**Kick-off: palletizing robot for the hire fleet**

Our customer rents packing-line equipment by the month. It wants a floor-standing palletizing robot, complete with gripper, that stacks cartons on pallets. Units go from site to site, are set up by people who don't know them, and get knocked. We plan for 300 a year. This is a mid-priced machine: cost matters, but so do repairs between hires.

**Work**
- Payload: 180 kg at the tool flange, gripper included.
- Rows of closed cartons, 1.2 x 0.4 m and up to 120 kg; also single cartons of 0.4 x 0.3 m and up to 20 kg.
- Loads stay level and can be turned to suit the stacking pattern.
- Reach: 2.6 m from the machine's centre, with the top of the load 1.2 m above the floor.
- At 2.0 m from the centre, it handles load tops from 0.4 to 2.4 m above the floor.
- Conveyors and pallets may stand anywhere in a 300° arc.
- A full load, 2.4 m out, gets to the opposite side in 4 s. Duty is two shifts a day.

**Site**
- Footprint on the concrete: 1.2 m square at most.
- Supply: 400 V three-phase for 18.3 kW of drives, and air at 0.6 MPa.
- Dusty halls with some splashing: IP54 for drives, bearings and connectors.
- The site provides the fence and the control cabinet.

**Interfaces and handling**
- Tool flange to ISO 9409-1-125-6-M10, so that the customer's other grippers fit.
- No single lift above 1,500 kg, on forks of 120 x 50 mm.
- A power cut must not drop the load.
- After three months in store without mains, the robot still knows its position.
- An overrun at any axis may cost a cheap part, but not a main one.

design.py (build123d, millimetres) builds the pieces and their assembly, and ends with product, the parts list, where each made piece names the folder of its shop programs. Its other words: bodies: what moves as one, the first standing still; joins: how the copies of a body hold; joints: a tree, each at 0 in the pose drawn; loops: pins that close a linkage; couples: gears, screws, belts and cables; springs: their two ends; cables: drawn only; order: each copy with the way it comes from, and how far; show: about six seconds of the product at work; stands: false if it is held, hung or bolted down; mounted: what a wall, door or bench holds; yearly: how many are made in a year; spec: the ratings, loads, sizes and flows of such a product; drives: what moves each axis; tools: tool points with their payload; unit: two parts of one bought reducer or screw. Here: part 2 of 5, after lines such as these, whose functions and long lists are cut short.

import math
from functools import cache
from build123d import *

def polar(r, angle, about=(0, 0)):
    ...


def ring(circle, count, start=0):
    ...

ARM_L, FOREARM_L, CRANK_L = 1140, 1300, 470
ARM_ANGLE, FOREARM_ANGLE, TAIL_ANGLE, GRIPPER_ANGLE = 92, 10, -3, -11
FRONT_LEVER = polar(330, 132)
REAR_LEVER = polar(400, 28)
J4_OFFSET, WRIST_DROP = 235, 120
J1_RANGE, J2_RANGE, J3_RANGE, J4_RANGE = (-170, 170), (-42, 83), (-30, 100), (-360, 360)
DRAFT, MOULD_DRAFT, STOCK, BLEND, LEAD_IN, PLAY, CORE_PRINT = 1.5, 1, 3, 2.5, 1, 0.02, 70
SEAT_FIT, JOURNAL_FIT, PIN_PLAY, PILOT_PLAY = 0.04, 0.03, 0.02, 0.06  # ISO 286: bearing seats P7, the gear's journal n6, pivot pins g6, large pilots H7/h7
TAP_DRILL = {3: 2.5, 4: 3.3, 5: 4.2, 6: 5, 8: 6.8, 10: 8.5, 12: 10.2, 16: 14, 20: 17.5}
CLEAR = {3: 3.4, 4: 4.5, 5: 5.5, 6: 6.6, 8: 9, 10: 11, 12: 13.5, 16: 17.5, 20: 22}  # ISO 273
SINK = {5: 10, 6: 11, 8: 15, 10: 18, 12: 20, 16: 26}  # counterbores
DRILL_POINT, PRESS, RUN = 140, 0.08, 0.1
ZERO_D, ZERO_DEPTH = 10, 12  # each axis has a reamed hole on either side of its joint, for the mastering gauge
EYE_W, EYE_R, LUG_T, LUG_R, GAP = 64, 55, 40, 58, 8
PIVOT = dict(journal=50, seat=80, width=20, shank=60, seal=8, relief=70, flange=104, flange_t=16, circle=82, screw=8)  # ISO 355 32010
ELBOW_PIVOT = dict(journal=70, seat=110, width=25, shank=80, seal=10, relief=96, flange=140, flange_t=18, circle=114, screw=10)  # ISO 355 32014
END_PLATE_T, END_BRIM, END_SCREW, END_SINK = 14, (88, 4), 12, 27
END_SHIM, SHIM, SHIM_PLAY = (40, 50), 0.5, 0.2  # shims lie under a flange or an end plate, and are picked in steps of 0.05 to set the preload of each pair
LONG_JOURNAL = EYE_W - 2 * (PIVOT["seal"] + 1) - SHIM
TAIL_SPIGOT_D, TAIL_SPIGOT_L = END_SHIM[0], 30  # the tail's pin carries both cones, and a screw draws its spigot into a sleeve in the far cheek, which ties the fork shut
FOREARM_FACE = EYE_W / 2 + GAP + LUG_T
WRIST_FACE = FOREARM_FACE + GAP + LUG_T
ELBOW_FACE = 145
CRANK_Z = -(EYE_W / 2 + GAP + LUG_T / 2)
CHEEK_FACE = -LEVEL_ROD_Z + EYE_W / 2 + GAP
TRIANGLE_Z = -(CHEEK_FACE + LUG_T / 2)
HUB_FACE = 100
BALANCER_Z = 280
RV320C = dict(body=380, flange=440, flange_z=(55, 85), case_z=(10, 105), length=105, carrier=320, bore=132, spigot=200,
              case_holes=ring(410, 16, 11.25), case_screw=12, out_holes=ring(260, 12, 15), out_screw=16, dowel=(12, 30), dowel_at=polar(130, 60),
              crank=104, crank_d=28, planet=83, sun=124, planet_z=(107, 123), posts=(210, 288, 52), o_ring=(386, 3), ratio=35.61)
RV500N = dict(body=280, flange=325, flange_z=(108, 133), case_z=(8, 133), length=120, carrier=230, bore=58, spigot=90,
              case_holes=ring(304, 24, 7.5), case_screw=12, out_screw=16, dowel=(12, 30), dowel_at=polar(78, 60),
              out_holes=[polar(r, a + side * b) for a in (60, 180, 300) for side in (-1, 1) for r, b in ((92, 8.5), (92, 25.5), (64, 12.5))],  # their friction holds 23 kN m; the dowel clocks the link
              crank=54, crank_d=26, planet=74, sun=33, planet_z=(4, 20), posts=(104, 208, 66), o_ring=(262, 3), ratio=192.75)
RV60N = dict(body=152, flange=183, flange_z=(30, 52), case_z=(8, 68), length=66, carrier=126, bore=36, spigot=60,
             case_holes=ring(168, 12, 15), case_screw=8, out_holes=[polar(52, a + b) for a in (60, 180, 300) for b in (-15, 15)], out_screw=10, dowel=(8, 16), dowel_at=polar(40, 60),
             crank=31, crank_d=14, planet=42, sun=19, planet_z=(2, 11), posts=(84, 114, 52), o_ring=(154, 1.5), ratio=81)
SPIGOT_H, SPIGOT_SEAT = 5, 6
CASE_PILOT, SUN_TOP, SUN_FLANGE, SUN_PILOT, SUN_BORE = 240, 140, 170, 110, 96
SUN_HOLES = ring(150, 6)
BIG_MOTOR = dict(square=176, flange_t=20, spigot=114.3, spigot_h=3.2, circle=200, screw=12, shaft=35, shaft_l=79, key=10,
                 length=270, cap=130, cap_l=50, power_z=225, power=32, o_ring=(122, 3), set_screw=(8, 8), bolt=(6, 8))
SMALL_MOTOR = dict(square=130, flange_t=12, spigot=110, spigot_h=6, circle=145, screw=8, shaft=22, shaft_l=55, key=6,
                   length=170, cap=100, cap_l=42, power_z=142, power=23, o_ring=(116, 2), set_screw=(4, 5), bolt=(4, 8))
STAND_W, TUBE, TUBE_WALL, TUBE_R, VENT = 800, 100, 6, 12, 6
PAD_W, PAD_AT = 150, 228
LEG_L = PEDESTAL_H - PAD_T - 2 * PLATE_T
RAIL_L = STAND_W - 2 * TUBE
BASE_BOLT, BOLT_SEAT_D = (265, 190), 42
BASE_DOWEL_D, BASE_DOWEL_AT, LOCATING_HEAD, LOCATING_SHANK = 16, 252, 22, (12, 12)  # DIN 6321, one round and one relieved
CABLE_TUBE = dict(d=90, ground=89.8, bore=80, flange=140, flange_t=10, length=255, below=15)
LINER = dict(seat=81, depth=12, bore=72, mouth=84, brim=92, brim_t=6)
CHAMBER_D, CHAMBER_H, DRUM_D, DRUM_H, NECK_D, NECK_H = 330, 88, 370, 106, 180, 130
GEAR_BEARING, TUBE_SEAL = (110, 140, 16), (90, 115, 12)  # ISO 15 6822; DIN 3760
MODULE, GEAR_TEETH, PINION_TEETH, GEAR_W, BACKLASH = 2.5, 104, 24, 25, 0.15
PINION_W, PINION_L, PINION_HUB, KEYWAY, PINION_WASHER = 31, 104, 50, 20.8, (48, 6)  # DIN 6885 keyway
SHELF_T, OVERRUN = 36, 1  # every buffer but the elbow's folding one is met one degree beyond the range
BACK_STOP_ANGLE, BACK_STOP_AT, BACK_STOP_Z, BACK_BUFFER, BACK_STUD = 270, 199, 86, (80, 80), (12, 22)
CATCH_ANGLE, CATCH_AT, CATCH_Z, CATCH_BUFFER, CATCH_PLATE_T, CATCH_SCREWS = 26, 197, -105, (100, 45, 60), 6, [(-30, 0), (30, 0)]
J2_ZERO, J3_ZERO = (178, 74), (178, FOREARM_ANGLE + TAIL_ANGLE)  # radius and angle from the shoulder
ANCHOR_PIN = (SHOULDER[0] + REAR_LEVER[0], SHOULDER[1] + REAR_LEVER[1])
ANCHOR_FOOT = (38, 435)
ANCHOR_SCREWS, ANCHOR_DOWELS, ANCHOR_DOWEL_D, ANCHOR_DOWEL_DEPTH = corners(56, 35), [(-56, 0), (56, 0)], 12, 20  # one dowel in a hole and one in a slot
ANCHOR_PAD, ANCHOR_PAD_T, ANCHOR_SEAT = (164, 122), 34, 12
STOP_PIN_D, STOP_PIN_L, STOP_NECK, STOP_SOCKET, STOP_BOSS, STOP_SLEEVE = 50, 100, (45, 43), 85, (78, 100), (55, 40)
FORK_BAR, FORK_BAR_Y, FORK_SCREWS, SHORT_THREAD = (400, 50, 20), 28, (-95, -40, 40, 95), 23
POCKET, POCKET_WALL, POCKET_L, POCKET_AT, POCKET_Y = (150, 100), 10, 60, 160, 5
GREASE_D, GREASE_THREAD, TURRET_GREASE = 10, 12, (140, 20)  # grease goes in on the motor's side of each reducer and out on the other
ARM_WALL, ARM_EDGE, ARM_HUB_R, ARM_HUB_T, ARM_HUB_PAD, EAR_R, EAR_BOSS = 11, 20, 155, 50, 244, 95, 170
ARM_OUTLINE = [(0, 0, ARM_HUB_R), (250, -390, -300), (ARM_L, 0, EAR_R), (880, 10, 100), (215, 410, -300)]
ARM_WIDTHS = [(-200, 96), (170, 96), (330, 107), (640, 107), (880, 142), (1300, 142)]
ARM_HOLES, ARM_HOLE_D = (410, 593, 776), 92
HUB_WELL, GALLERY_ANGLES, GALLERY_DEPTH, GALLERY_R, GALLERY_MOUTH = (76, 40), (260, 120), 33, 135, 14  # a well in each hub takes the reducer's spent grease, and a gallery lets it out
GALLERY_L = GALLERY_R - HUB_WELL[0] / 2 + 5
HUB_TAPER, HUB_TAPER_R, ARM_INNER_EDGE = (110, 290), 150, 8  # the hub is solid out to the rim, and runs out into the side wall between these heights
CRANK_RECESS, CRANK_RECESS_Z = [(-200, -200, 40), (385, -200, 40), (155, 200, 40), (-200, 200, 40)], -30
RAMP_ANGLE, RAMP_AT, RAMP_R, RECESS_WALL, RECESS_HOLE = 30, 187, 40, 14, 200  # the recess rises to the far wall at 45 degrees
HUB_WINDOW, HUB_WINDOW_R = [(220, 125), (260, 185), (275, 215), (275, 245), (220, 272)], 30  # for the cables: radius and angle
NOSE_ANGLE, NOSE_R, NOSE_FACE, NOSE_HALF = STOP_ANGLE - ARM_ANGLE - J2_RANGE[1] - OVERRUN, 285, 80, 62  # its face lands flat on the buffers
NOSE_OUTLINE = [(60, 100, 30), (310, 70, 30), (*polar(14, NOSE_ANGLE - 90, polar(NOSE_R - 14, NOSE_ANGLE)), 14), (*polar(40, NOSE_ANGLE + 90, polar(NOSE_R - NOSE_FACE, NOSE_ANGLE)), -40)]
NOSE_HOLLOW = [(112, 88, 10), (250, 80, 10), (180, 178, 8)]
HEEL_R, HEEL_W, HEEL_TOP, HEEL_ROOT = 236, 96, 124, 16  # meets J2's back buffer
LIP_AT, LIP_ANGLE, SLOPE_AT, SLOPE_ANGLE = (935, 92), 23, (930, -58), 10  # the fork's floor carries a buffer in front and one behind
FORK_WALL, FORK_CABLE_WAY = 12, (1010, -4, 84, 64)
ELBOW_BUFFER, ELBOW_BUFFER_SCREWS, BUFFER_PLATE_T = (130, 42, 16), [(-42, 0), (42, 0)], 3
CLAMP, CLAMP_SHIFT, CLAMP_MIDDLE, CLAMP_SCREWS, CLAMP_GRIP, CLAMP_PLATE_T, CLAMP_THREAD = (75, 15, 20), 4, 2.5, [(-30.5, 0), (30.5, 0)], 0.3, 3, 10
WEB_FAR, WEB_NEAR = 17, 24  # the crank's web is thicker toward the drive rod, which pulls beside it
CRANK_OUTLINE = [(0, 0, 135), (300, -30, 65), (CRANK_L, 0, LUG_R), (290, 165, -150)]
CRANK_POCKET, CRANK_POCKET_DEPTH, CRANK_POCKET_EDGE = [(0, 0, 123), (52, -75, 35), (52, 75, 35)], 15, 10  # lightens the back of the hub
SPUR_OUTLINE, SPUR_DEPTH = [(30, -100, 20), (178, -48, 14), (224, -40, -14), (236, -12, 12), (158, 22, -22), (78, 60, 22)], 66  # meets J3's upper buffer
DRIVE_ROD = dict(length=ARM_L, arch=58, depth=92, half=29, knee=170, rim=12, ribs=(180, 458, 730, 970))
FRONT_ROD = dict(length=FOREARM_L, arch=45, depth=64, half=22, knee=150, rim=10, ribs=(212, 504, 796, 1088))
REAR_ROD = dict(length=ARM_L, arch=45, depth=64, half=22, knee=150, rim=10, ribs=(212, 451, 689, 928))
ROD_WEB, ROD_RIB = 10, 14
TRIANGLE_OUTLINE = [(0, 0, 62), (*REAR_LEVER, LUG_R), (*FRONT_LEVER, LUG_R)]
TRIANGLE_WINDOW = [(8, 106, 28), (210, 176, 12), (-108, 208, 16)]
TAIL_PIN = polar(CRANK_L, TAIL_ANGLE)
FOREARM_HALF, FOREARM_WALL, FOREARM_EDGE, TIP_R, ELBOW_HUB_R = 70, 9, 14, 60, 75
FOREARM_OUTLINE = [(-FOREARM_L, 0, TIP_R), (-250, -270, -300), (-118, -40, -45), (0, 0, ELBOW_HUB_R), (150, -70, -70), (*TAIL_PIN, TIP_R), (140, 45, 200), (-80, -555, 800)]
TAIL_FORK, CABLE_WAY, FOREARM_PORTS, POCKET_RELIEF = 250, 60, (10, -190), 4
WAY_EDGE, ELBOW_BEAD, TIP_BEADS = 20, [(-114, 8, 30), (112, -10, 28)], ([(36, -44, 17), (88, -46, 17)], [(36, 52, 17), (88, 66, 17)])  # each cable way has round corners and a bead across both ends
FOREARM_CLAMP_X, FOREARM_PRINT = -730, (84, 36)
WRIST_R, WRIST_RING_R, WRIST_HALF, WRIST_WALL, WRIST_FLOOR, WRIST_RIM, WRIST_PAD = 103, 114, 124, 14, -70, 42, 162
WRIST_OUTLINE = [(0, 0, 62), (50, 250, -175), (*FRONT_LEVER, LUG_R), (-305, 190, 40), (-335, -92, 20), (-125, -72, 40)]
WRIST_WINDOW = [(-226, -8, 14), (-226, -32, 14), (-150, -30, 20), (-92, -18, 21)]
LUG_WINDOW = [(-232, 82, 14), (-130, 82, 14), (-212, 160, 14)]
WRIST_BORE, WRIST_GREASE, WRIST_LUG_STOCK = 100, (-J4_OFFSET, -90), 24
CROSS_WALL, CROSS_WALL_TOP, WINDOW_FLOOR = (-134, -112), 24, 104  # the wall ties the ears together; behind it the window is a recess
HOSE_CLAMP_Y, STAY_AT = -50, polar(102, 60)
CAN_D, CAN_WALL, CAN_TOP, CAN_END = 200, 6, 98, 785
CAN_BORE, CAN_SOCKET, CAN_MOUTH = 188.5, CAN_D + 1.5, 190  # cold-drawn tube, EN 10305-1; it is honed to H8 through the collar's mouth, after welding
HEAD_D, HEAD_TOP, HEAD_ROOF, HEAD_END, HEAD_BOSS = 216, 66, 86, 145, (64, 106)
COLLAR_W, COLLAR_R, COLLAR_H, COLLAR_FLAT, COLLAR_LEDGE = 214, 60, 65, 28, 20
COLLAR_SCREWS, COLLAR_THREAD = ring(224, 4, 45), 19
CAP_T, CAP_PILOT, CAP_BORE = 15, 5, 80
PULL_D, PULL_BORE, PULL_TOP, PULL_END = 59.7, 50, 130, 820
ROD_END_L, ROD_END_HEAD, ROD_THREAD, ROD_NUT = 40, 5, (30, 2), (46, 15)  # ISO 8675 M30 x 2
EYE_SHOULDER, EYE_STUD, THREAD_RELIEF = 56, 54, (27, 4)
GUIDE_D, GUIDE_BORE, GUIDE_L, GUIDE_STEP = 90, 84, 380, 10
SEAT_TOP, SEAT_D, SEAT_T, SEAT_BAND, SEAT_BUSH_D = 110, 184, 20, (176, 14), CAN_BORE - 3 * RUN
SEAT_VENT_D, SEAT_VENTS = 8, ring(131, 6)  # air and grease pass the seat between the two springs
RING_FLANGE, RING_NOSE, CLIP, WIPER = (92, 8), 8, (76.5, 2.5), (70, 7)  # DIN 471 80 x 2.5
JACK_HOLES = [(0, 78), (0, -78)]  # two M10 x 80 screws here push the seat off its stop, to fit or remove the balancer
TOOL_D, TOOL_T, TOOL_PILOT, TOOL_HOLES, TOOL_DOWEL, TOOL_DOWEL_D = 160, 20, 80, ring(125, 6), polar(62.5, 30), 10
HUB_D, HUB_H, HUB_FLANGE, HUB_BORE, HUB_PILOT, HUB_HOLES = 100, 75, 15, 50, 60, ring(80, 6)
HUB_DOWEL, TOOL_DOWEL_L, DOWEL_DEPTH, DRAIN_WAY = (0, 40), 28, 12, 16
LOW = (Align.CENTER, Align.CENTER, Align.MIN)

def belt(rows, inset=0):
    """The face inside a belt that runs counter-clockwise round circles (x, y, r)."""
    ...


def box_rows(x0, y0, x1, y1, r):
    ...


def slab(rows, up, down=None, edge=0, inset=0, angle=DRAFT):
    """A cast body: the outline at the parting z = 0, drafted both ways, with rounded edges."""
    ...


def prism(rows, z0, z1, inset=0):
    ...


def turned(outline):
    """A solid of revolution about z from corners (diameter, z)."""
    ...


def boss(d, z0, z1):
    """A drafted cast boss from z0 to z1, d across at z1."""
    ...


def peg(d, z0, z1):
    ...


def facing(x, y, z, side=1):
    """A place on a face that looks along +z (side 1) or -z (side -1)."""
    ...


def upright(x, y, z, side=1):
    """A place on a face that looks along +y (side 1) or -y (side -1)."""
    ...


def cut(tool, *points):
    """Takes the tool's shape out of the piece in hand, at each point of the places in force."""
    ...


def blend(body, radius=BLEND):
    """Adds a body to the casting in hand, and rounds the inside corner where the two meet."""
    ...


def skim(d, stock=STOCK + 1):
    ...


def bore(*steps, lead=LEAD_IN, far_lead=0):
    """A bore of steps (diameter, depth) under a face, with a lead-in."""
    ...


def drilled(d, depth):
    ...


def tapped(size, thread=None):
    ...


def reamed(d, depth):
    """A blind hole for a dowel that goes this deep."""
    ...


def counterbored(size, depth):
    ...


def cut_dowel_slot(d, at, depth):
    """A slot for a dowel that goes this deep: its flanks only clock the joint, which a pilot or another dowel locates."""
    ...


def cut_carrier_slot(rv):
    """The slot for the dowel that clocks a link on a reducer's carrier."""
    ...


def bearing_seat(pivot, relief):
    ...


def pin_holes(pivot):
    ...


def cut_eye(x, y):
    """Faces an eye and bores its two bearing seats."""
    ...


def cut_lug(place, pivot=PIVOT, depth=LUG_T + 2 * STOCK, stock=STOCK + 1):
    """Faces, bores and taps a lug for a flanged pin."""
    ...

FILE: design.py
def arm_widths(inset=0):
    """The lower arm as seen from its front. Inside, the near wall thickens into the hub."""
    far = near = [(x, w - inset) for x, w in ARM_WIDTHS]
    if inset:
        near = [(x, HUB_FACE - ARM_HUB_T) for x in (far[0][0], HUB_TAPER[0])] + [(HUB_TAPER[1], far[2][1]), *far[3:]]
    with BuildPart() as block:
        with BuildSketch(Plane.XZ) as front:
            Polygon(*[(x, -w) for x, w in far], *near[::-1], align=None)
            bends = front.vertices().filter_by_position(Axis.X, 0, ARM_L)
            fillet([v for v in bends if v.X not in HUB_TAPER], 600)
            fillet([v for v in front.vertices() if v.X in HUB_TAPER], HUB_TAPER_R)
        extrude(amount=250, both=True)
    return block.part


def long_edges(body):
    """Where the lower arm's sides meet its front and back."""
    return [e for e in body.edges() if min(abs((e @ t).Z) for t in (0, 1)) > 45 and abs((e % 0.5).Y) < 0.9999 or e.geom_type != GeomType.LINE and abs((e @ 0.5).Z) > 45]


def crank_recess(grow=0):
    """What the crank needs of the arm's far side: a flat floor and a ramp."""
    floor, foot, depth = CRANK_RECESS_Z + grow, RAMP_AT + grow * math.tan(math.radians(22.5)), ELBOW_FACE + grow
    with BuildPart() as recess:
        with BuildSketch(Plane.XZ.rotated((0, 0, RAMP_ANGLE))) as side:
            Polygon((-2 * RAMP_AT, floor), (-2 * RAMP_AT, floor - depth), (foot + depth, floor - depth), (foot, floor), align=None)
            fillet(side.vertices().group_by(Axis.Y)[-1].sort_by(Axis.X)[-1], RAMP_R + grow)
        extrude(amount=3 * RAMP_AT, both=True)
    return recess.part


def hub_window():
    with BuildPart() as window:
        with BuildSketch(Plane.XY.offset(HUB_FACE - ARM_HUB_T)):
            Polygon((0, 0), *[polar(*p) for p in HUB_WINDOW], align=None)
        extrude(amount=-2 * ARM_HUB_T)
        fillet(window.edges().group_by(Axis.Z)[-1].sort_by_distance((0, 0, 0))[:2], HUB_WINDOW_R)
    return window.part


# The lip in the fork that carries the elbow buffer: z out of its face, x across the arm.
LIP = Location(Plane(origin=(*LIP_AT, 0), x_dir=(0, 0, 1), z_dir=(*polar(1, 90 - LIP_ANGLE), 0)))


SLOPE = Location(Plane(origin=(*SLOPE_AT, 0), x_dir=(0, 0, 1), z_dir=(*polar(1, SLOPE_ANGLE - 90), 0)))  # and the seat of the one behind
FORK_OUTLINE = [(*polar(20, SLOPE_ANGLE - 90, polar(-280, SLOPE_ANGLE, SLOPE_AT)), 20), (ARM_L + 120, -130, 20), (ARM_L + 120, 150, 20), (*polar(20, 90 - LIP_ANGLE, polar(-140, -LIP_ANGLE, LIP_AT)), 20),
                (*polar(-16, 90 - LIP_ANGLE, polar(30, -LIP_ANGLE, LIP_AT)), -16), (*polar(25, SLOPE_ANGLE + 90, polar(55, SLOPE_ANGLE, SLOPE_AT)), -25)]
# The heel's face meets the back buffer when the arm leans furthest back.
HEEL = Rot(0, 0, BACK_STOP_ANGLE - ARM_ANGLE - J2_RANGE[0] + OVERRUN) * Pos(0, -BACK_STOP_Z * math.tan(math.radians(DRAFT)))
HEEL_OUTLINE = [(125, -12, 20), (ARM_HUB_R + HEEL_ROOT - 1, -HEEL_ROOT, -HEEL_ROOT), (HEEL_R - 6, 6, 6), (HEEL_R - 12, 26, 8), (88, HEEL_W - 20, 20)]
ARM_ZERO = polar(J2_ZERO[0], J2_ZERO[1] - ARM_ANGLE)


def on_wall(wall, x, side=1):
    """A place on a straight wall of a link: z to the wall's upper side (1) or lower side (-1), x across the link."""
    a, b = sorted((wall @ 0, wall @ 1), key=lambda p: p.X)
    return Location(Plane(origin=a + (b - a) * (x - a.X) / (b.X - a.X), x_dir=(0, 0, 1), z_dir=(b - a).rotate(Axis.Z, 90 * side)))


def gallery_mouth(angle, z):
    return Rot(0, 0, angle) * Pos(GALLERY_R, 0, z) * Rot(0, 90, 0)


# The harness clamps lie on the back wall opposite the first two holes in the arm's front, and are reached through them.
BACK_WALL = belt(ARM_OUTLINE, ARM_WALL + 2).edges().sort_by(SortBy.LENGTH)[-1]
CLAMP_SEATS = [on_wall(BACK_WALL, x) * Pos(CLAMP_SHIFT + CLAMP_MIDDLE, 0) for x in ARM_HOLES[:2]]
ARM_DRAIN, CRANK_DRAIN = gallery_mouth(GALLERY_ANGLES[0], HUB_FACE - GALLERY_DEPTH), gallery_mouth(GALLERY_ANGLES[1], GALLERY_DEPTH - HUB_FACE - CRANK_Z)


def hub_well():
    return boss(HUB_WELL[0] - 4, STOCK + 1, -HUB_WELL[1])


def case_room():
    """What a shoulder reducer's case needs over a hub's face. Outside it, the arm's heel and the crank's spur reach toward the cheeks."""
    clear = RV500N["body"] - 6
    room = turned([(0, -2), (clear, -2), (clear + 2 * ARM_HUB_T, ARM_HUB_T - 2), (0, ARM_HUB_T - 2)])
    return room.fillet(16, room.faces().sort_by(Axis.Z)[0].edges())


@cache
def lower_arm_skin():
    with BuildPart() as skin:
        add(slab(ARM_OUTLINE, ELBOW_FACE + 10))
        add(arm_widths(), mode=Mode.INTERSECT)
        fillet(long_edges(skin), ARM_EDGE)
        blend(slab(NOSE_OUTLINE, NOSE_HALF, edge=8), 10)
        blend(boss(ARM_HUB_PAD, HUB_FACE - 10, HUB_FACE + STOCK))
        add(slab(HEEL_OUTLINE, HEEL_TOP, 0, edge=4).moved(HEEL) - case_room().moved(Pos(0, 0, HUB_FACE)))
        with Locations((0, 0, HUB_FACE)):
            cut(hub_well())
        for side in (1, -1):
            with Locations((ARM_L, 0)):
                add(boss(ELBOW_PIVOT["flange"] + 4, side * (ELBOW_FACE - 10), side * (ELBOW_FACE + STOCK)))
    return skin.part


@cache
def lower_arm_room():
    """The hollow of the arm. It runs up into both ears, which are closed boxes on the fork's floor."""
    ear = FOREARM_FACE + GAP + FORK_WALL
    x, y, across, along = FORK_CABLE_WAY
    with BuildPart() as room:
        with BuildPart() as hollow:
            add(prism(ARM_OUTLINE, -ELBOW_FACE, ELBOW_FACE, ARM_WALL + 2))
            add(arm_widths(ARM_WALL + 1), mode=Mode.INTERSECT)
            fillet(long_edges(hollow), ARM_INNER_EDGE)
            cut(peg(EAR_BOSS, -200, 200), (ARM_L, 0))
            cut(prism(FORK_OUTLINE, -ear, ear, -FORK_WALL))
            cut(crank_recess(RECESS_WALL))
            with Locations(LIP):
                Box(2 * ear, 70, 56, mode=Mode.SUBTRACT)
        add(crank_recess() & prism(CRANK_RECESS, -150, 0))
        add(slab(NOSE_HOLLOW, NOSE_HALF - 18, edge=7) - crank_recess(RECESS_WALL))
        add(peg(RECESS_HOLE, -100, 0))
        add(hub_window())
        with BuildSketch(Plane.YZ.offset(x)):  # the cables' way in the fork's floor
            with Locations((y, 0)):
                RectangleRounded(along, across, 20)
        extrude(amount=-60)
        with Locations(*[upright(x, 60, 0) for x in ARM_HOLES]):
            add(peg(ARM_HOLE_D, 0, 100))
    return room.part


@cache
def fork_room():
    with BuildPart() as room:
        add(prism(FORK_OUTLINE, -FOREARM_FACE - GAP, FOREARM_FACE + GAP))
        with Locations((ARM_L, 0)):
            add(peg(ELBOW_PIVOT["shank"] - 2 * STOCK, -ELBOW_FACE - 30, ELBOW_FACE + 30))
    return room.part


@cache
def lower_arm_casting():
    return lower_arm_skin() - lower_arm_room() - fork_room()


def cut_hub(place, drain):
    """Faces, recesses, taps and slots a hub for a shoulder reducer's carrier, and drills its grease gallery."""
    with Locations(place):
        cut(skim(ARM_HUB_PAD + 12))
        cut(bore((RV500N["spigot"], SPIGOT_SEAT)))
        cut(tapped(16), *RV500N["out_holes"])
        cut_carrier_slot(RV500N)
    with Locations(drain):
        cut(peg(GREASE_D, -GREASE_THREAD, 2))
        cut(drilled(TAP_DRILL[GREASE_D], GALLERY_L))


def make_lower_arm():
    with BuildPart() as arm:
        add(lower_arm_casting())
        cut_hub(facing(0, 0, HUB_FACE), ARM_DRAIN)
        with Locations(ARM_DRAIN * Pos(0, 0, ARM_HUB_R - GALLERY_R)):
            cut(drilled(GALLERY_MOUTH, ARM_HUB_R - GALLERY_R))
        cut(peg(ZERO_D, HUB_FACE - ARM_HUB_T, HUB_FACE), ARM_ZERO)
        for side in (1, -1):
            cut_lug(facing(ARM_L, 0, side * ELBOW_FACE, side), ELBOW_PIVOT, ELBOW_FACE - FOREARM_FACE)
        with Locations(LIP):
            cut(tapped(6), *ELBOW_BUFFER_SCREWS)
        with Locations(SLOPE):
            cut(peg(6, -FORK_WALL - 1, 0), *ELBOW_BUFFER_SCREWS)
        with Locations(*CLAMP_SEATS):
            cut(peg(6, -ARM_WALL - 3, 0), *CLAMP_SCREWS)
    return arm.part


def add_lug(x, y, half=LUG_T / 2):
    """A boss that is cast to size on the eye's side and has stock on the other."""
    with Locations((x, y)):
        blend(boss(PIVOT["flange"] + 2, 0, half), 2)
        blend(boss(PIVOT["flange"] + 2, 0, -half - STOCK), 2)


CRANK_HUB = facing(0, 0, -HUB_FACE - CRANK_Z, -1)
SPUR = Rot(0, 0, CATCH_ANGLE - FOREARM_ANGLE - TAIL_ANGLE - J3_RANGE[1] - OVERRUN)
SPUR_FACE, SPUR_FACE_D = SPUR * facing(CATCH_AT - 10, -24, -SPUR_DEPTH, -1), 150  # it is faced, because it passes close to the cheek


@cache
def crank_casting():
    with BuildPart() as crank:
        add(slab(CRANK_OUTLINE, WEB_NEAR, WEB_FAR, edge=3))
        blend(boss(ARM_HUB_PAD, 0, -HUB_FACE - CRANK_Z - STOCK), 2 * BLEND)
        with Locations((CRANK_L, 0)):
            blend(boss(PIVOT["flange"] + 2, 0, -LUG_T / 2 - STOCK), 2)
        add(slab(SPUR_OUTLINE, WEB_NEAR - 1, SPUR_DEPTH + STOCK, edge=3).moved(SPUR) - case_room().moved(CRANK_HUB))
        with Locations((0, 0, WEB_NEAR)):
            cut(slab(CRANK_POCKET, 0, CRANK_POCKET_DEPTH, edge=CRANK_POCKET_EDGE, angle=2 * DRAFT))
        with Locations(CRANK_HUB):
            cut(hub_well())
        cut(peg(PIVOT["shank"] - 2 * STOCK, -60, 60), (CRANK_L, 0))
    return crank.part


def make_crank():
    with BuildPart() as crank:
        add(crank_casting())
        cut_hub(CRANK_HUB, CRANK_DRAIN)
        with Locations(SPUR_FACE):
            cut(skim(SPUR_FACE_D))
        cut(peg(ZERO_D, -LUG_T, LUG_T), (J3_ZERO[0], 0))
        cut_lug(facing(CRANK_L, 0, -LUG_T / 2, -1))
    return crank.part


def rod_outline(rod):
    length, arch, half, knee = rod["length"], rod["arch"], rod["depth"] / 2, rod["knee"]
    inner, outer = 110, 130
    return [(0, 0, EYE_R), (knee - 10, arch - half - inner, -inner), (length - knee + 10, arch - half - inner, -inner), (length, 0, EYE_R),
            (length - knee, arch + half - outer, outer), (knee, arch + half - outer, outer)]


def rod_casting(rod):
    """An arched I-section rod with cross ribs and an eye at each end."""
    half, ribs = rod["depth"] / 2 - rod["rim"] - 2, rod["ribs"]
    pockets = [box_rows(a + ROD_RIB / 2, rod["arch"] - half, b - ROD_RIB / 2, rod["arch"] + half, 10) for a, b in zip(ribs, ribs[1:])]
    if ribs[0] > rod["knee"] + 50:
        ends = [(ribs[0] - ROD_RIB / 2 - half, rod["arch"], half), (rod["knee"] - 30, rod["arch"] - 3, half - 4)]
        pockets += [ends, [(rod["length"] - x, y, r) for x, y, r in ends]]
    with BuildPart() as casting:
        add(slab(rod_outline(rod), rod["half"], edge=3))
        for rows in pockets:
            hollow = slab(rows, 0, rod["half"] - ROD_WEB / 2 + 1, edge=4, inset=-1, angle=2 * DRAFT).moved(Pos(0, 0, rod["half"] + 1))
            cut([hollow, hollow.mirror(Plane.XY)])
        with Locations((0, 0), (rod["length"], 0)):
            for side in (1, -1):
                blend(boss(2 * EYE_R - 14, side * (rod["half"] - 4), side * (EYE_W / 2 + STOCK)), 2)
            cut(peg(PIVOT["relief"] - 2 * STOCK, -EYE_W, EYE_W))
    return casting.part


def make_rod(rod):
    with BuildPart() as link:
        add(rod_casting(rod))
        cut_eye(0, 0)
        cut_eye(rod["length"], 0)
    return link.part


def make_drive_rod():
    return make_rod(DRIVE_ROD)


def make_front_rod():
    return make_rod(FRONT_ROD)


def make_rear_rod():
    return make_rod(REAR_ROD)


@cache
def triangle_casting():
    with BuildPart() as triangle:
        add(slab(TRIANGLE_OUTLINE, 11, edge=3))
        cut(slab(TRIANGLE_WINDOW, 20, angle=-2 * DRAFT))
        for side in (1, -1):
            blend(boss(2 * EYE_R, 0, side * (EYE_W / 2 + STOCK)))
        add_lug(*FRONT_LEVER)
        add_lug(*REAR_LEVER)
        cut(peg(PIVOT["relief"] - 2 * STOCK, -EYE_W, EYE_W))
        cut(peg(PIVOT["shank"] - 2 * STOCK, -EYE_W, EYE_W), FRONT_LEVER, REAR_LEVER)
    return triangle.part


def make_triangle():
    with BuildPart() as triangle:
        add(triangle_casting())
        cut_eye(0, 0)
        for lever in (FRONT_LEVER, REAR_LEVER):
            cut_lug(facing(*lever, -LUG_T / 2, -1))
    return triangle.part


ANCHOR_EYE = (ANCHOR_PIN[0] - ANCHOR_FOOT[0], ANCHOR_PIN[1] - ANCHOR_FOOT[1])

@cache
def anchor_casting():
    foot = box_rows(-ANCHOR_PAD[0] / 2, -ANCHOR_PAD[1] / 2, ANCHOR_PAD[0] / 2, ANCHOR_PAD[1] / 2, 24)
    with BuildPart() as anchor:
        add(slab([*foot[:2], (*ANCHOR_EYE, LUG_R), foot[3]], 14, edge=3))
        add(slab(box_rows(-ANCHOR_PAD[0] / 2 + 10, -ANCHOR_PAD[1] / 2 + 8, ANCHOR_PAD[0] / 2 - 10, ANCHOR_PAD[1] / 2 - 8, 16), LUG_T / 2 + STOCK, 0))
        add_lug(*ANCHOR_EYE)
        cut(peg(PIVOT["shank"] - 2 * STOCK, -EYE_W, EYE_W), ANCHOR_EYE)
    return anchor.part


def make_anchor():
    with BuildPart() as anchor:
        add(anchor_casting())
        with Locations((0, 0, LUG_T / 2)):
            Box(*ANCHOR_PAD, 2 * STOCK, align=LOW, mode=Mode.SUBTRACT)
        cut_lug(facing(*ANCHOR_EYE, -LUG_T / 2, -1))
        with Locations(facing(0, 0, -ANCHOR_SEAT, -1)):
            cut(skim(SINK[12] + 4), *ANCHOR_SCREWS)
            cut(drilled(CLEAR[12], LUG_T), *ANCHOR_SCREWS)
        cut(peg(ANCHOR_DOWEL_D, -LUG_T, LUG_T), ANCHOR_DOWELS[0])
        with Locations((0, 0, LUG_T / 2)):
            cut_dowel_slot(ANCHOR_DOWEL_D, ANCHOR_DOWELS[1], ANCHOR_DOWEL_DEPTH)
    return anchor.part


@cache
def forearm_skin():
    with BuildPart() as skin:
        add(slab(FOREARM_OUTLINE, FOREARM_HALF, edge=FOREARM_EDGE))
        for side in (1, -1):
            blend(boss(2 * ELBOW_HUB_R - 14, side * (FOREARM_HALF - FOREARM_EDGE), side * (FOREARM_FACE + STOCK)))
            with Locations((-FOREARM_L, 0), TAIL_PIN):
                blend(boss(2 * TIP_R - 12, side * (FOREARM_HALF - FOREARM_EDGE), side * (FOREARM_FACE + STOCK)))
    return skin.part


FOREARM_ROOF = belt(FOREARM_OUTLINE, FOREARM_WALL + 1).edges().filter_by(GeomType.LINE).filter_by_position(Axis.X, -FOREARM_L, -500).sort_by(Axis.Y)[-1]
FOREARM_CLAMP = on_wall(FOREARM_ROOF, FOREARM_CLAMP_X, -1) * Pos(CLAMP_MIDDLE, 0)


def cable_way(rows):
    """A cored gap in the middle of a pivot, with round corners where it cuts a wall."""
    gap = prism(rows, -CABLE_WAY / 2, CABLE_WAY / 2)
    return gap.fillet(WAY_EDGE, gap.edges().filter_by(Plane.XY))


@cache
def forearm_room():
    fork = EYE_W / 2 + GAP
    with BuildPart() as room:
        with BuildPart() as hollow:
            add(prism(FOREARM_OUTLINE, FOREARM_WALL - FOREARM_HALF, FOREARM_HALF - FOREARM_WALL, FOREARM_WALL + 1))
            fillet(hollow.edges().filter_by(Plane.XY), 6)
            cut(peg(2 * ELBOW_HUB_R + 4, -90, 90))
            cut(peg(2 * TIP_R + 4, -90, 90), (-FOREARM_L, 0), TAIL_PIN)
            cut(prism(ELBOW_BEAD, -90, 90))
            for bead in TIP_BEADS:
                cut(prism(bead, -90, 90), (-FOREARM_L, 0))
        add(cable_way([(0, 0, ELBOW_HUB_R + 26), (0, -40, 80)]))  # through the elbow
        add(cable_way(box_rows(-FOREARM_L - 110, -100, -FOREARM_L + 76, 110, WAY_EDGE + 4)))  # and through the tip
        add(prism([(TAIL_FORK + 40, -90, 40), (TAIL_PIN[0] + 90, -90, 40), (TAIL_PIN[0] + 90, 60, 40), (TAIL_FORK + 130, 40, 40)], -fork, fork))
        with Locations(*[upright(x, 190, 0) for x in FOREARM_PORTS]):  # hose ports
            add(peg(CABLE_WAY, 0, 100))
        with BuildSketch(Plane(FOREARM_CLAMP).offset(100)):  # core print, through which the clamp is reached
            SlotOverall(*FOREARM_PRINT)
        extrude(amount=110)
        with Locations(TAIL_PIN):
            add(peg(PIVOT["shank"] - 2 * STOCK, -FOREARM_FACE - 30, FOREARM_FACE + 30))
    return room.part


def forearm_pockets():
    """The cored bearing pockets at the elbow and the tip."""
    return [boss(pivot["relief"] - 2 * STOCK - 4, side * (FOREARM_FACE + 10), side * (FOREARM_FACE - pivot["seal"] - pivot["width"] - 2)).moved(Pos(x, 0))
            for x, pivot in ((0, ELBOW_PIVOT), (-FOREARM_L, PIVOT)) for side in (1, -1)]


@cache
def forearm_casting():
    return forearm_skin() - forearm_room() - forearm_pockets()


def make_forearm():
    with BuildPart() as forearm:
        add(forearm_casting())
        for side in (1, -1):
            for x, pivot in ((0, ELBOW_PIVOT), (-FOREARM_L, PIVOT)):
                with Locations(facing(x, 0, side * FOREARM_FACE, side)):
                    cut(skim(pivot["flange"] + 22))
                    cut(bearing_seat(pivot, POCKET_RELIEF))
            cut_lug(facing(*TAIL_PIN, side * FOREARM_FACE, side))
        with Locations(FOREARM_CLAMP):
            cut(peg(6, -FOREARM_WALL - 2, 0), *CLAMP_SCREWS)
    return forearm.part


def wrist_plan(inset=0):
    """The wrist as seen from above: a round front that opens toward the fork."""
    rows = [(-J4_OFFSET, 0, WRIST_R), (-100, 200 - WRIST_HALF, 200), (140, 20 - WRIST_HALF + 20, 40), (140, WRIST_HALF - 40, 40), (-100, WRIST_HALF - 200, 200)]
    return prism(rows, -200, 400, inset).moved(Rot(-90, 0, 0))


J4_MOTOR_FACE = upright(-J4_OFFSET, WRIST_FLOOR, 0)


@cache
def wrist_skin():
    with BuildPart() as skin:
        add(slab(WRIST_OUTLINE, WRIST_FACE + 10))
        add(wrist_plan(), mode=Mode.INTERSECT)
        with Locations(upright(-J4_OFFSET, -WRIST_DROP, 0)):
            blend(turned([(0, -STOCK), (2 * WRIST_RING_R - 10, -STOCK), (2 * WRIST_RING_R, 2), (2 * WRIST_RING_R, 48), (2 * WRIST_R - 16, 78), (0, 78)]))
        for side in (1, -1):
            add(boss(PIVOT["flange"] + 4, side * (WRIST_HALF - 8), side * (WRIST_FACE + STOCK)))
        with Locations(FRONT_LEVER):
            add(boss(2 * LUG_R - 12, -60, -WRIST_FACE))
        recess = slab(WRIST_WINDOW, WRIST_FACE - WINDOW_FLOOR, 0, inset=-0.5, angle=-2 * DRAFT).moved(Pos(0, 0, WINDOW_FLOOR))
        cut([recess, recess.mirror(Plane.XY)])
    return skin.part


@cache
def wrist_room():
    fork = FOREARM_FACE + GAP
    with BuildPart() as room:
        with BuildPart():  # between the cheeks, which are solid from the ears to the round front
            add(prism([(-J4_OFFSET, 0, WRIST_R - WRIST_WALL), (140, 40 - fork, 40), (140, fork - 40, 40)], -200, WRIST_DROP + 200).moved(Rot(-90, 0, 0)))
            cut(prism(box_rows(-400, -300, CROSS_WALL[1], WRIST_FLOOR - STOCK, 6), -200, 200))
            cut(prism(box_rows(CROSS_WALL[0], -200, CROSS_WALL[1], CROSS_WALL_TOP, 4), -200, 200))
            with Locations(J4_MOTOR_FACE):
                cut(peg(WRIST_PAD, -10, STOCK))
            cut(peg(2 * LUG_R - 8, STOCK - fork, -200), FRONT_LEVER)
        with BuildSketch(Plane.YZ.offset(-400)) as rim:  # the rim sweeps down from the lug to the near wall
            Polygon((WRIST_RIM, 160), (WRIST_RIM, 0), (250, -76), (330, -76), (330, 160), align=None)
            fillet(rim.vertices().filter_by_position(Axis.Y, -1, 1), 100)
        extrude(amount=330)
        add(prism([(-70, WRIST_RIM + 30, 30), (60, 112, 50), (-70, 285, 30)], 60, 160))
        add(prism(WRIST_WINDOW, -160, 160) & prism(box_rows(-400, -100, CROSS_WALL[0] - 2, 100, 6), -160, 160))
        add(prism(LUG_WINDOW, -160, 0))
        add(peg(PIVOT["shank"] - 2 * STOCK, -160, 160))
        with Locations(FRONT_LEVER):
            add(peg(PIVOT["shank"] - 2 * STOCK, -160, 0))
        with Locations(upright(-J4_OFFSET, -WRIST_DROP, 0)):
            add(turned([(0, -40), (2 * WRIST_RING_R + 20, -40), (2 * WRIST_RING_R + 20, -STOCK + 0.5), (RV60N["body"] - 2 * STOCK, -STOCK + 0.5), (RV60N["body"] - 2 * STOCK, 15), (WRIST_BORE, 15), (WRIST_BORE, 70), (0, 70)]))
    return room.part


@cache
def wrist_casting():
    return wrist_skin() - wrist_room()


J4_SEAT = RV60N["case_z"][1] - RV60N["flange_z"][1] + 2
WRIST_PORT, WRIST_ZERO = (facing(*WRIST_GREASE, side * WRIST_RING_R, side) for side in (1, -1))
STAY_SEAT = upright(STAY_AT[0] - J4_OFFSET, -WRIST_DROP, -STAY_AT[1], -1)
# One clamp on top of the cross wall holds the motor's cables, one on its back the gripper's leads.
WRIST_CLAMPS = [Location(Plane(origin=(*at, CLAMP_MIDDLE), x_dir=(0, 0, 1), z_dir=out)) for at, out in (((sum(CROSS_WALL) / 2, CROSS_WALL_TOP), (0, 1, 0)), ((CROSS_WALL[1], HOSE_CLAMP_Y), (1, 0, 0)))]


def make_wrist():
    with BuildPart() as wrist:
        add(wrist_casting())
        with Locations(upright(-J4_OFFSET, -WRIST_DROP, 0, -1)):
            cut(skim(2 * WRIST_RING_R + 10))
            cut(bore((RV60N["body"], J4_SEAT)))
            cut(tapped(8), *RV60N["case_holes"])
        with Locations(J4_MOTOR_FACE):
            cut(skim(WRIST_PAD + 2))
            cut(bore((SMALL_MOTOR["spigot"], SMALL_MOTOR["spigot_h"] + 1)))
            cut(tapped(8), *ring(SMALL_MOTOR["circle"], 4, 45))
        for side in (1, -1):
            cut_lug(facing(0, 0, side * WRIST_FACE, side))
        cut_lug(facing(*FRONT_LEVER, LUG_T - WRIST_FACE), stock=WRIST_LUG_STOCK)
        with Locations(WRIST_PORT):
            cut(tapped(GREASE_D, GREASE_THREAD))
            cut(drilled(TAP_DRILL[GREASE_D], WRIST_RING_R - WRIST_BORE / 2 + 3))
        with Locations(WRIST_ZERO):
            cut(reamed(ZERO_D, ZERO_DEPTH))
        with Locations(STAY_SEAT):
            cut(tapped(10, SHORT_THREAD))
        with Locations(*WRIST_CLAMPS):
            cut(tapped(6, CLAMP_THREAD), *CLAMP_SCREWS)
    return wrist.part


ALONG_X = Rot(0, 90, 0)
JACK_FACE = Pos(HEAD_TOP, 0, 0) * Rot(0, -90, 0)


@cache
def balancer_head_skin():
    with BuildPart() as skin:
        add(peg(HEAD_D, 0, HEAD_END + STOCK).moved(ALONG_X))
        add(slab(box_rows(HEAD_TOP, -HEAD_D, 2 * HEAD_END, HEAD_D, 10), HEAD_D), mode=Mode.INTERSECT)
        fillet(skin.edges().filter_by(GeomType.ELLIPSE), 10)
        add(slab([(0, 0, EYE_R), (HEAD_TOP + 8, -50, 10), (HEAD_TOP + 8, 50, 10)], 28, edge=3))
        for side in (1, -1):
            add(boss(2 * EYE_R - 12, side * 24, side * (EYE_W / 2 + STOCK)))
    return skin.part


def balancer_head_cores():
    cup = turned([(0, HEAD_BOSS[1] + STOCK), (HEAD_BOSS[0], HEAD_BOSS[1] + STOCK), (HEAD_BOSS[0] + 4, HEAD_ROOF + 4), (HEAD_BOSS[0] + 12, HEAD_ROOF), (CAN_MOUTH - 12, HEAD_ROOF), (CAN_MOUTH, HEAD_ROOF + 6),
                  (CAN_MOUTH, HEAD_END + STOCK - 0.5), (HEAD_D + 20, HEAD_END + STOCK - 0.5), (HEAD_D + 20, HEAD_END + 90), (0, HEAD_END + 90)])
    return [cup.moved(ALONG_X), peg(PIVOT["relief"] - 2 * STOCK, -EYE_W, EYE_W)]


def make_balancer_head():
    with BuildPart() as head:
        add(balancer_head_skin())
        cut(balancer_head_cores())
        cut_eye(0, 0)
        with Locations(Pos(HEAD_END, 0, 0) * ALONG_X):
            cut(skim(HEAD_D + 4))
            cut(bore((CAN_SOCKET, HEAD_END - CAN_TOP)) - peg(CAN_MOUTH - 2 * CAN_WALL, 0, -HEAD_END))
        with Locations(Pos(HEAD_BOSS[1], 0, 0) * ALONG_X):
            cut(skim(HEAD_BOSS[0] + 10))
        with Locations(JACK_FACE):
            cut(peg(10, HEAD_TOP - HEAD_ROOF, 0), *JACK_HOLES)
    return head.part


EYE_TIP = EYE_SHOULDER + EYE_STUD
EYE_STUD_OUTLINE = [(2 * ROD_THREAD[0], EYE_SHOULDER), (ROD_THREAD[0], EYE_SHOULDER), (ROD_THREAD[0], EYE_TIP - ROD_THREAD[1]), (ROD_THREAD[0] - 2 * ROD_THREAD[1], EYE_TIP), (0, EYE_TIP)]


@cache
def balancer_eye_casting():
    stud = ROD_THREAD[0] + 2 * STOCK
    with BuildPart() as eye:
        add(slab([(0, 0, EYE_R), (EYE_SHOULDER - 15.5, 0, 15)], 28, edge=3))
        for side in (1, -1):
            add(boss(2 * EYE_R - 12, side * 24, side * (EYE_W / 2 + STOCK)))
        with Locations(ALONG_X):
            add(turned([(0, 40), (PULL_BORE, 40), (PULL_BORE, EYE_SHOULDER + 1), (stud, EYE_SHOULDER + STOCK), (stud, EYE_TIP + 1), (0, EYE_TIP + STOCK)]))
        cut(peg(PIVOT["relief"] - 2 * STOCK, -EYE_W, EYE_W))
    return eye.part


def make_balancer_eye():
    with BuildPart() as eye:
        add(balancer_eye_casting())
        cut_eye(0, 0)
        with Locations(ALONG_X):
            cut(turned([*EYE_STUD_OUTLINE, (0, EYE_TIP + 10), (2 * ROD_THREAD[0], EYE_TIP + 10)]))
            cut(groove(THREAD_RELIEF[0], EYE_SHOULDER, EYE_SHOULDER + THREAD_RELIEF[1], PULL_BORE))
    return eye.part


def collar_rows(width=COLLAR_W, r=COLLAR_R):
    return box_rows(-width / 2, -width / 2, width / 2, width / 2, r)


@cache
def collar_skin():
    with BuildPart() as skin:
        with Locations((0, 0, -STOCK)):
            add(slab(collar_rows(COLLAR_W + 2, COLLAR_R + 1), COLLAR_FLAT + STOCK, 0))
        waist = skin.faces().sort_by(Axis.Z)[-1]
        loft([waist, belt(collar_rows(CAN_D + 12, CAN_D / 2 + 5)).moved(Pos(0, 0, COLLAR_H + STOCK))], ruled=True)
    return skin.part


def make_balancer_collar():
    with BuildPart() as collar:
        add(collar_skin())
        with Locations(facing(0, 0, 0, -1)):
            cut(skim(1.5 * COLLAR_W))
            cut(bore((CAN_MOUTH, COLLAR_LEDGE + 1)))
            cut(tapped(10, COLLAR_THREAD), *COLLAR_SCREWS)
        with Locations((0, 0, COLLAR_H)):
            cut(skim(COLLAR_W + 10))
            cut(bore((CAN_SOCKET, COLLAR_H - COLLAR_LEDGE)))
    return collar.part


# ---------------------------------------------------------------- Turned pieces

def broken(outline, *which, size=LEAD_IN):
    """An outline of corners (diameter, z) with a chamfer at the corners of these numbers."""
    result = []
    for k, (d, z) in enumerate(outline):
        if k not in which:
            result.append((d, z))
            continue
        for e, w in (outline[k - 1], outline[(k + 1) % len(outline)]):
            run = math.hypot((e - d) / 2, w - z)
            result.append((d + (e - d) * size / run, z + (w - z) * size / run))
    return result


def pin_outline(pivot, shank, journal=0, stub=0, neck=0):
    """A flanged pin. Under the flange: the shank, then a journal. Above it, if stub: a seal land up to that height, then a journal."""
    d, flange, t, inner, outer = pivot["shank"] - PLAY, pivot["flange"], pivot["flange_t"], pivot["journal"] - PIN_PLAY, PIVOT["journal"] - PIN_PLAY
    under = [(0, -shank - journal), *([(inner, -shank - journal), (inner, -shank)] if journal else []), (d, -shank), (d, 0), (flange, 0), (flange, t)]
    ends = {1, len(under) - 4, len(under) - 2, len(under) - 1}
    if not stub:
        return broken([*under, (0, t)], *ends)
    land, top = PIVOT["shank"] - PLAY, stub + LONG_JOURNAL
    root = [(neck, t), (neck, stub - 27), (land, stub - 15)] if neck else [(land, t)]
    over = [*root, (land, stub), (outer, stub), (outer, top), (0, top)]
    return broken(under + over, *ends, len(under + over) - 4, len(under + over) - 2)


def shank_to_cone(pivot, lug):
    return lug + GAP + pivot["seal"] + 1


def stub_to(middle, face):
    return middle - EYE_W / 2 + PIVOT["seal"] + 1 - face


ELBOW_SHANK, ELBOW_JOURNAL = shank_to_cone(ELBOW_PIVOT, ELBOW_FACE - FOREARM_FACE - GAP) + SHIM, ELBOW_PIVOT["width"] - 1
TRUNNION = pin_outline(PIVOT, shank_to_cone(PIVOT, LUG_T) + SHIM, PIVOT["width"] - 1)
ROD_PIN = pin_outline(PIVOT, shank_to_cone(PIVOT, LUG_T), LONG_JOURNAL)
BALANCER_PIN = pin_outline(PIVOT, LUG_T - 4, stub=stub_to(BALANCER_Z, CHEEK_FACE))
NEAR_ELBOW_PIN = pin_outline(ELBOW_PIVOT, ELBOW_SHANK, ELBOW_JOURNAL, stub_to(BALANCER_Z, ELBOW_FACE + SHIM), neck=84)
FAR_ELBOW_PIN = pin_outline(ELBOW_PIVOT, ELBOW_SHANK, ELBOW_JOURNAL, stub_to(-TRIANGLE_Z, ELBOW_FACE + SHIM), neck=84)
SPIGOT_ROOT, SLEEVE_SHANK, SLEEVE_SEAT = ROD_PIN[0][1], shank_to_cone(PIVOT, LUG_T) + SHIM, PIVOT["flange_t"] - END_SCREW - 0.5
THROUGH_PIN = broken([(0, SPIGOT_ROOT - TAIL_SPIGOT_L), (TAIL_SPIGOT_D - PIN_PLAY, SPIGOT_ROOT - TAIL_SPIGOT_L), (TAIL_SPIGOT_D - PIN_PLAY, SPIGOT_ROOT), *ROD_PIN[1:]], 1)
SLEEVE_FLOOR = TAIL_SPIGOT_L + 3 - SLEEVE_SHANK
TAIL_SLEEVE = broken([(CLEAR[END_SCREW], SLEEVE_FLOOR), (TAIL_SPIGOT_D, SLEEVE_FLOOR), (TAIL_SPIGOT_D, -SLEEVE_SHANK), *pin_outline(PIVOT, SLEEVE_SHANK)[1:-1],
                      (SINK[END_SCREW], PIVOT["flange_t"]), (SINK[END_SCREW], SLEEVE_SEAT), (CLEAR[END_SCREW], SLEEVE_SEAT)], 2, size=0.5)


def make_pin(outline, pivot, *tapped_ends):
    with BuildPart() as pin:
        add(turned(outline))
        with Locations((0, 0, pivot["flange_t"])):
            cut(counterbored(pivot["screw"], pivot["flange_t"]), *pin_holes(pivot))
        with Locations(*[facing(0, 0, outline[-1 if end > 0 else 0][1], end) for end in tapped_ends]):
            cut(tapped(END_SCREW))
    return pin.part


def make_trunnion():  # the thread in its flange takes a puller
    return make_pin(TRUNNION, PIVOT, 1)


def make_rod_pin():
    return make_pin(ROD_PIN, PIVOT, -1)


def make_tail_pin():  # the thread in its flange takes a puller
    return make_pin(THROUGH_PIN, PIVOT, 1, -1)


def make_tail_sleeve():
    with BuildPart() as sleeve:
        add(turned(TAIL_SLEEVE))
        with Locations((0, 0, PIVOT["flange_t"])):
            cut(counterbored(PIVOT["screw"], PIVOT["flange_t"]), *pin_holes(PIVOT))
    return sleeve.part


def make_balancer_pin():
    return make_pin(BALANCER_PIN, PIVOT, 1)


def make_near_elbow_pin():
    return make_pin(NEAR_ELBOW_PIN, ELBOW_PIVOT, 1)


def make_far_elbow_pin():
    return make_pin(FAR_ELBOW_PIN, ELBOW_PIVOT, 1)


def bush_outline(bore_d, outer, z0, z1, size=0.5):
    return broken([(bore_d, z0), (outer, z0), (outer, z1), (bore_d, z1)], 0, 1, 2, 3, size=size)


def make_revolved(outline):
    with BuildPart() as piece:
        with BuildSketch(Plane.XZ):
            Polygon(*[(d / 2, z) for d, z in outline], align=None)
        revolve(axis=Axis.Z)
    return piece.part


END_PLATE = broken([(CLEAR[END_SCREW], 0), (PIVOT["shank"] - PLAY, 0), (PIVOT["shank"] - PLAY, END_PLATE_T - END_BRIM[1]), (END_BRIM[0], END_PLATE_T - END_BRIM[1]), (END_BRIM[0], END_PLATE_T),
                    (END_SINK, END_PLATE_T), (CLEAR[END_SCREW], END_PLATE_T - (END_SINK - CLEAR[END_SCREW]) / 2)], 1, 4)
PINION_WASHER_OUTLINE = bush_outline(CLEAR[12], PINION_WASHER[0], 0, PINION_WASHER[1])
STOP_PIN_OUTLINE = broken([(0, -STOP_PIN_L), (STOP_NECK[0], -STOP_PIN_L), (STOP_NECK[0], STOP_NECK[1] - STOP_PIN_L), (STOP_PIN_D, STOP_NECK[1] + 3 - STOP_PIN_L),
                           (STOP_PIN_D, STOP_SOCKET), (0, STOP_SOCKET)], 1, 4, size=2)


def cable_tube_outline(d=CABLE_TUBE["ground"]):
    low, high, bore_d, seat, depth = -CABLE_TUBE["below"], CABLE_TUBE["length"], CABLE_TUBE["bore"], LINER["seat"], LINER["depth"]
    return broken([(seat, low), (d, low), (d, high), (seat, high), (seat, high - depth), (bore_d, high - depth - 1), (bore_d, low + depth + 1), (seat, low + depth)], 0, 1, 2, 3)


TUBE_GROOVE = (85.3, 12, 16)  # root diameter, from, to
LINER_OUTLINE = broken([(LINER["bore"], 2 - LINER["depth"]), (LINER["seat"] + PRESS, 2 - LINER["depth"]), (LINER["seat"] + PRESS, 0), (LINER["brim"], 0), (LINER["brim"], LINER["brim_t"]),
                        (LINER["mouth"], LINER["brim_t"]), (LINER["bore"], LINER["brim_t"] - (LINER["mouth"] - LINER["bore"]) / 2)], 0, 1, 4)
SEAT_OUTLINE = broken([(PULL_BORE, 0), (SEAT_BAND[0], 0), SEAT_BAND, (SEAT_D, SEAT_BAND[1]), (SEAT_D, SEAT_T), (GUIDE_D, SEAT_T), (GUIDE_D, SEAT_T + GUIDE_STEP), (GUIDE_BORE - 4 * RUN, SEAT_T + GUIDE_STEP),
                       (GUIDE_BORE - 4 * RUN, SEAT_T + 2 * GUIDE_STEP), (PULL_D + RUN, SEAT_T + 2 * GUIDE_STEP), (PULL_D + RUN, PULL_TOP - SEAT_TOP), (PULL_BORE, PULL_TOP - SEAT_TOP)], 0, 1, 4, 8, 9)
SEAT_BUSH = bush_outline(SEAT_BAND[0] - PRESS, SEAT_BUSH_D, 0, SEAT_BAND[1], size=1)
ROD_END = broken([(ROD_THREAD[0], -ROD_END_L), (PULL_BORE - 4 * RUN, -ROD_END_L), (PULL_BORE - 4 * RUN, 0), (PULL_D, 0), (PULL_D, ROD_END_HEAD), (ROD_THREAD[0], ROD_END_HEAD)], 1, 4)
RING_END = CAP_T + RING_NOSE
GUIDE_RING = broken([(PULL_D + 2 * RUN, -CAP_PILOT - RING_FLANGE[1]), (RING_FLANGE[0], -CAP_PILOT - RING_FLANGE[1]), (RING_FLANGE[0], -CAP_PILOT), (CAP_BORE + PRESS, -CAP_PILOT), (CAP_BORE + PRESS, RING_END),
                     (WIPER[0], RING_END), (WIPER[0], RING_END - WIPER[1]), (PULL_D + 2 * RUN, RING_END - WIPER[1])], 0, 1, 4, 5)
RING_GROOVE = (CLIP[0], CAP_T, CAP_T + 3)
TOOL_FLANGE = broken([(DRAIN_WAY, SPIGOT_SEAT), (TOOL_PILOT, SPIGOT_SEAT), (TOOL_PILOT, 0), (TOOL_D, 0), (TOOL_D, TOOL_T), (RV60N["spigot"], TOOL_T), (RV60N["spigot"], TOOL_T - SPIGOT_SEAT), (DRAIN_WAY, TOOL_T - SPIGOT_SEAT)], 2, 3, 4, 5)
FOOT_DOWEL = (HUB_DOWEL[0], -HUB_DOWEL[1])  # on the hub's foot, seen from below
TOOL_ZERO = upright(0, TOOL_D / 2, TOOL_T / 2)
GRIPPER_HUB = broken([(HUB_BORE, -HUB_H - SPIGOT_H), (HUB_PILOT - PLAY, -HUB_H - SPIGOT_H), (HUB_PILOT - PLAY, -HUB_H), (HUB_D, -HUB_H), (HUB_D, -HUB_FLANGE), (TOOL_D, -HUB_FLANGE), (TOOL_D, 0),
                      (TOOL_PILOT - PLAY, 0), (TOOL_PILOT - PLAY, SPIGOT_H), (HUB_BORE, SPIGOT_H)], 1, 3, 5, 6, 8)


def groove(root, z0, z1, outer):
    return turned([(root, z0), (outer, z0), (outer, z1), (root, z1)])


def make_end_plate():
    return make_revolved(END_PLATE)


def make_pinion_washer():
    return make_revolved(PINION_WASHER_OUTLINE)


def make_stop_pin():
    with BuildPart() as pin:
        add(turned(STOP_PIN_OUTLINE))
        with Locations((0, 0, STOP_SOCKET)):
            cut(tapped(12))
    return pin.part


def make_cable_tube():
    with BuildPart() as tube:
        add(turned(cable_tube_outline()))
        cut(groove(*TUBE_GROOVE, CABLE_TUBE["flange"]))
    return tube.part


def make_tube_liner():  # keeps the cables off the tube's rims
    return make_revolved(LINER_OUTLINE)


def make_spring_seat():
    with BuildPart() as seat:
        add(turned(SEAT_OUTLINE))
        cut(peg(SEAT_VENT_D, 0, SEAT_T), *SEAT_VENTS)
    return seat.part


def make_seat_bush():
    return make_revolved(SEAT_BUSH)


def make_rod_end():
    return make_revolved(ROD_END)


def make_guide_ring():
    with BuildPart() as guide:
        add(turned(GUIDE_RING))
        cut(groove(*RING_GROOVE, RING_FLANGE[0]))
    return guide.part


def make_tool_flange():
    with BuildPart() as flange:
        add(turned(TOOL_FLANGE))
        with Locations(facing(0, 0, 0, -1)):
            cut(counterbored(RV60N["out_screw"], TOOL_T), *RV60N["out_holes"])
        cut(peg(10, 0, TOOL_T), *TOOL_HOLES)
        cut(peg(TOOL_DOWEL_D, 0, TOOL_T), TOOL_DOWEL)
        with Locations((0, 0, TOOL_T)):
            cut_carrier_slot(RV60N)
        with Locations(TOOL_ZERO):
            cut(reamed(ZERO_D, ZERO_DEPTH))
    return flange.part


def make_gripper_hub():
    with BuildPart() as hub:
        add(turned(GRIPPER_HUB))
        cut(peg(CLEAR[10], -HUB_FLANGE, 0), *TOOL_HOLES)
        cut(peg(TOOL_DOWEL_D, -HUB_FLANGE, 0), TOOL_DOWEL)
        with Locations(facing(0, 0, -HUB_H, -1)):
            cut(tapped(10), *HUB_HOLES)
            cut_dowel_slot(TOOL_DOWEL_D, FOOT_DOWEL, DOWEL_DEPTH)
    return hub.part


# ---------------------------------------------------------------- J1 gears

def gear_face(teeth):
    """Involute teeth of 20 degrees, the first on +x."""
    pitch, pressure = MODULE * teeth / 2, math.radians(20)
    base, root, tip = pitch * math.cos(pressure), pitch - 1.25 * MODULE, pitch + MODULE

    def half_angle(r):
        roll = math.acos(min(base / r, 1))
        return math.degrees((math.pi * MODULE / 2 - BACKLASH) / (2 * pitch) + math.tan(pressure) - pressure - math.tan(roll) + roll)

    low = max(base, root)
    radii = (low, (low + tip) / 2, tip)
    edges = []
    for k in range(teeth):
        at, step = 360 * k / teeth, 360 / teeth
        rising, falling = ([polar(r, at + way * half_angle(r)) for r in radii[::-way]] for way in (-1, 1))
        gap = [falling[-1], polar(root, at + half_angle(low)), polar(root, at + step - half_angle(low)), polar(low, at + step - half_angle(low))]
        edges += [Edge.make_three_point_arc(*rising), Edge.make_line(rising[-1], falling[0]), Edge.make_three_point_arc(*falling)]
        edges += [Edge.make_line(a, b) for a, b in zip(gap, gap[1:]) if math.dist(a, b) > 0.01]
    return Face(Wire(edges))


GEAR_Y = SUN_TOP - RV320C["flange_z"][1]
GEAR_JOURNAL_Z = CHAMBER_H - GEAR_Y


def gear_blank(stock=0):
    tip, journal, top = MODULE * (GEAR_TEETH + 2), GEAR_BEARING[0] + JOURNAL_FIT + 2 * stock, GEAR_JOURNAL_Z + GEAR_BEARING[2] - 1
    return broken([(SUN_BORE, SPIGOT_SEAT), (SUN_PILOT - 2 * stock, SPIGOT_SEAT), (SUN_PILOT - 2 * stock, 0), (tip, 0), (tip, GEAR_W), (GEAR_BEARING[0] + 8, GEAR_W), (GEAR_BEARING[0] + 8, GEAR_JOURNAL_Z),
                   (journal, GEAR_JOURNAL_Z), (journal, top), (SUN_BORE, top)], 2, 8, 9)


def pinion_blank(stock=0):
    tip, bore_d = MODULE * (PINION_TEETH + 2), BIG_MOTOR["shaft"] - 2 * stock
    return broken([(bore_d, 0), (tip, 0), (tip, PINION_W), (PINION_HUB, PINION_W), (PINION_HUB, PINION_L), (bore_d, PINION_L)], 0, 4, 5)


def cut_teeth(teeth, width):
    with BuildSketch() as gaps:
        Circle(MODULE * (teeth + 4) / 2)
        add(gear_face(teeth), mode=Mode.SUBTRACT)
    extrude(gaps.sketch, amount=width, mode=Mode.SUBTRACT)


def make_centre_gear():
    with BuildPart() as gear:
        add(turned(gear_blank()))
        cut_teeth(GEAR_TEETH, GEAR_W)
        with Locations((0, 0, GEAR_W)):
            cut(counterbored(8, GEAR_W), *SUN_HOLES)
    return gear.part

def make_pinion():
    with BuildPart() as pinion:
        add(turned(pinion_blank()))
        cut_teeth(PINION_TEETH, PINION_W)
        Box(KEYWAY, BIG_MOTOR["key"], PINION_L, align=(Align.MIN, Align.CENTER, Align.MIN), mode=Mode.SUBTRACT)
    return pinion.part


# ---------------------------------------------------------------- Tubes, bars and plates

def make_box_tube(w, h, wall, length, vent=False):
    with BuildPart() as tube:
        with BuildSketch():
            RectangleRounded(w, h, 2 * wall)
            RectangleRounded(w - 2 * wall, h - 2 * wall, wall, mode=Mode.SUBTRACT)
        extrude(amount=length)
        if vent:
            with Locations(upright(0, -h / 2, length / 2, -1)):
                cut(drilled(VENT, wall + 1))
    return tube.part


def make_leg():
    return make_box_tube(TUBE, TUBE, TUBE_WALL, LEG_L)


def make_rail():
    return make_box_tube(TUBE, TUBE, TUBE_WALL, RAIL_L, vent=True)


def make_fork_pocket():
    return make_box_tube(*POCKET, POCKET_WALL, POCKET_L)


def make_plate(w, h, t, r, *holes):
    """A flat plate with round corners and holes (diameter, places)."""
    with BuildPart() as plate:
        with BuildSketch():
            RectangleRounded(w, h, r) if r else Rectangle(w, h)
            for d, places in holes:
                with Locations(*places):
                    Circle(d / 2, mode=Mode.SUBTRACT)
        extrude(amount=t)
    return plate.part


PAD_BOLTS = [(x - PAD_AT, y - PAD_AT) for x, y in (BASE_BOLT, BASE_BOLT[::-1])]
PAD_DOWEL = (BASE_DOWEL_AT - PAD_AT, BASE_DOWEL_AT - PAD_AT)
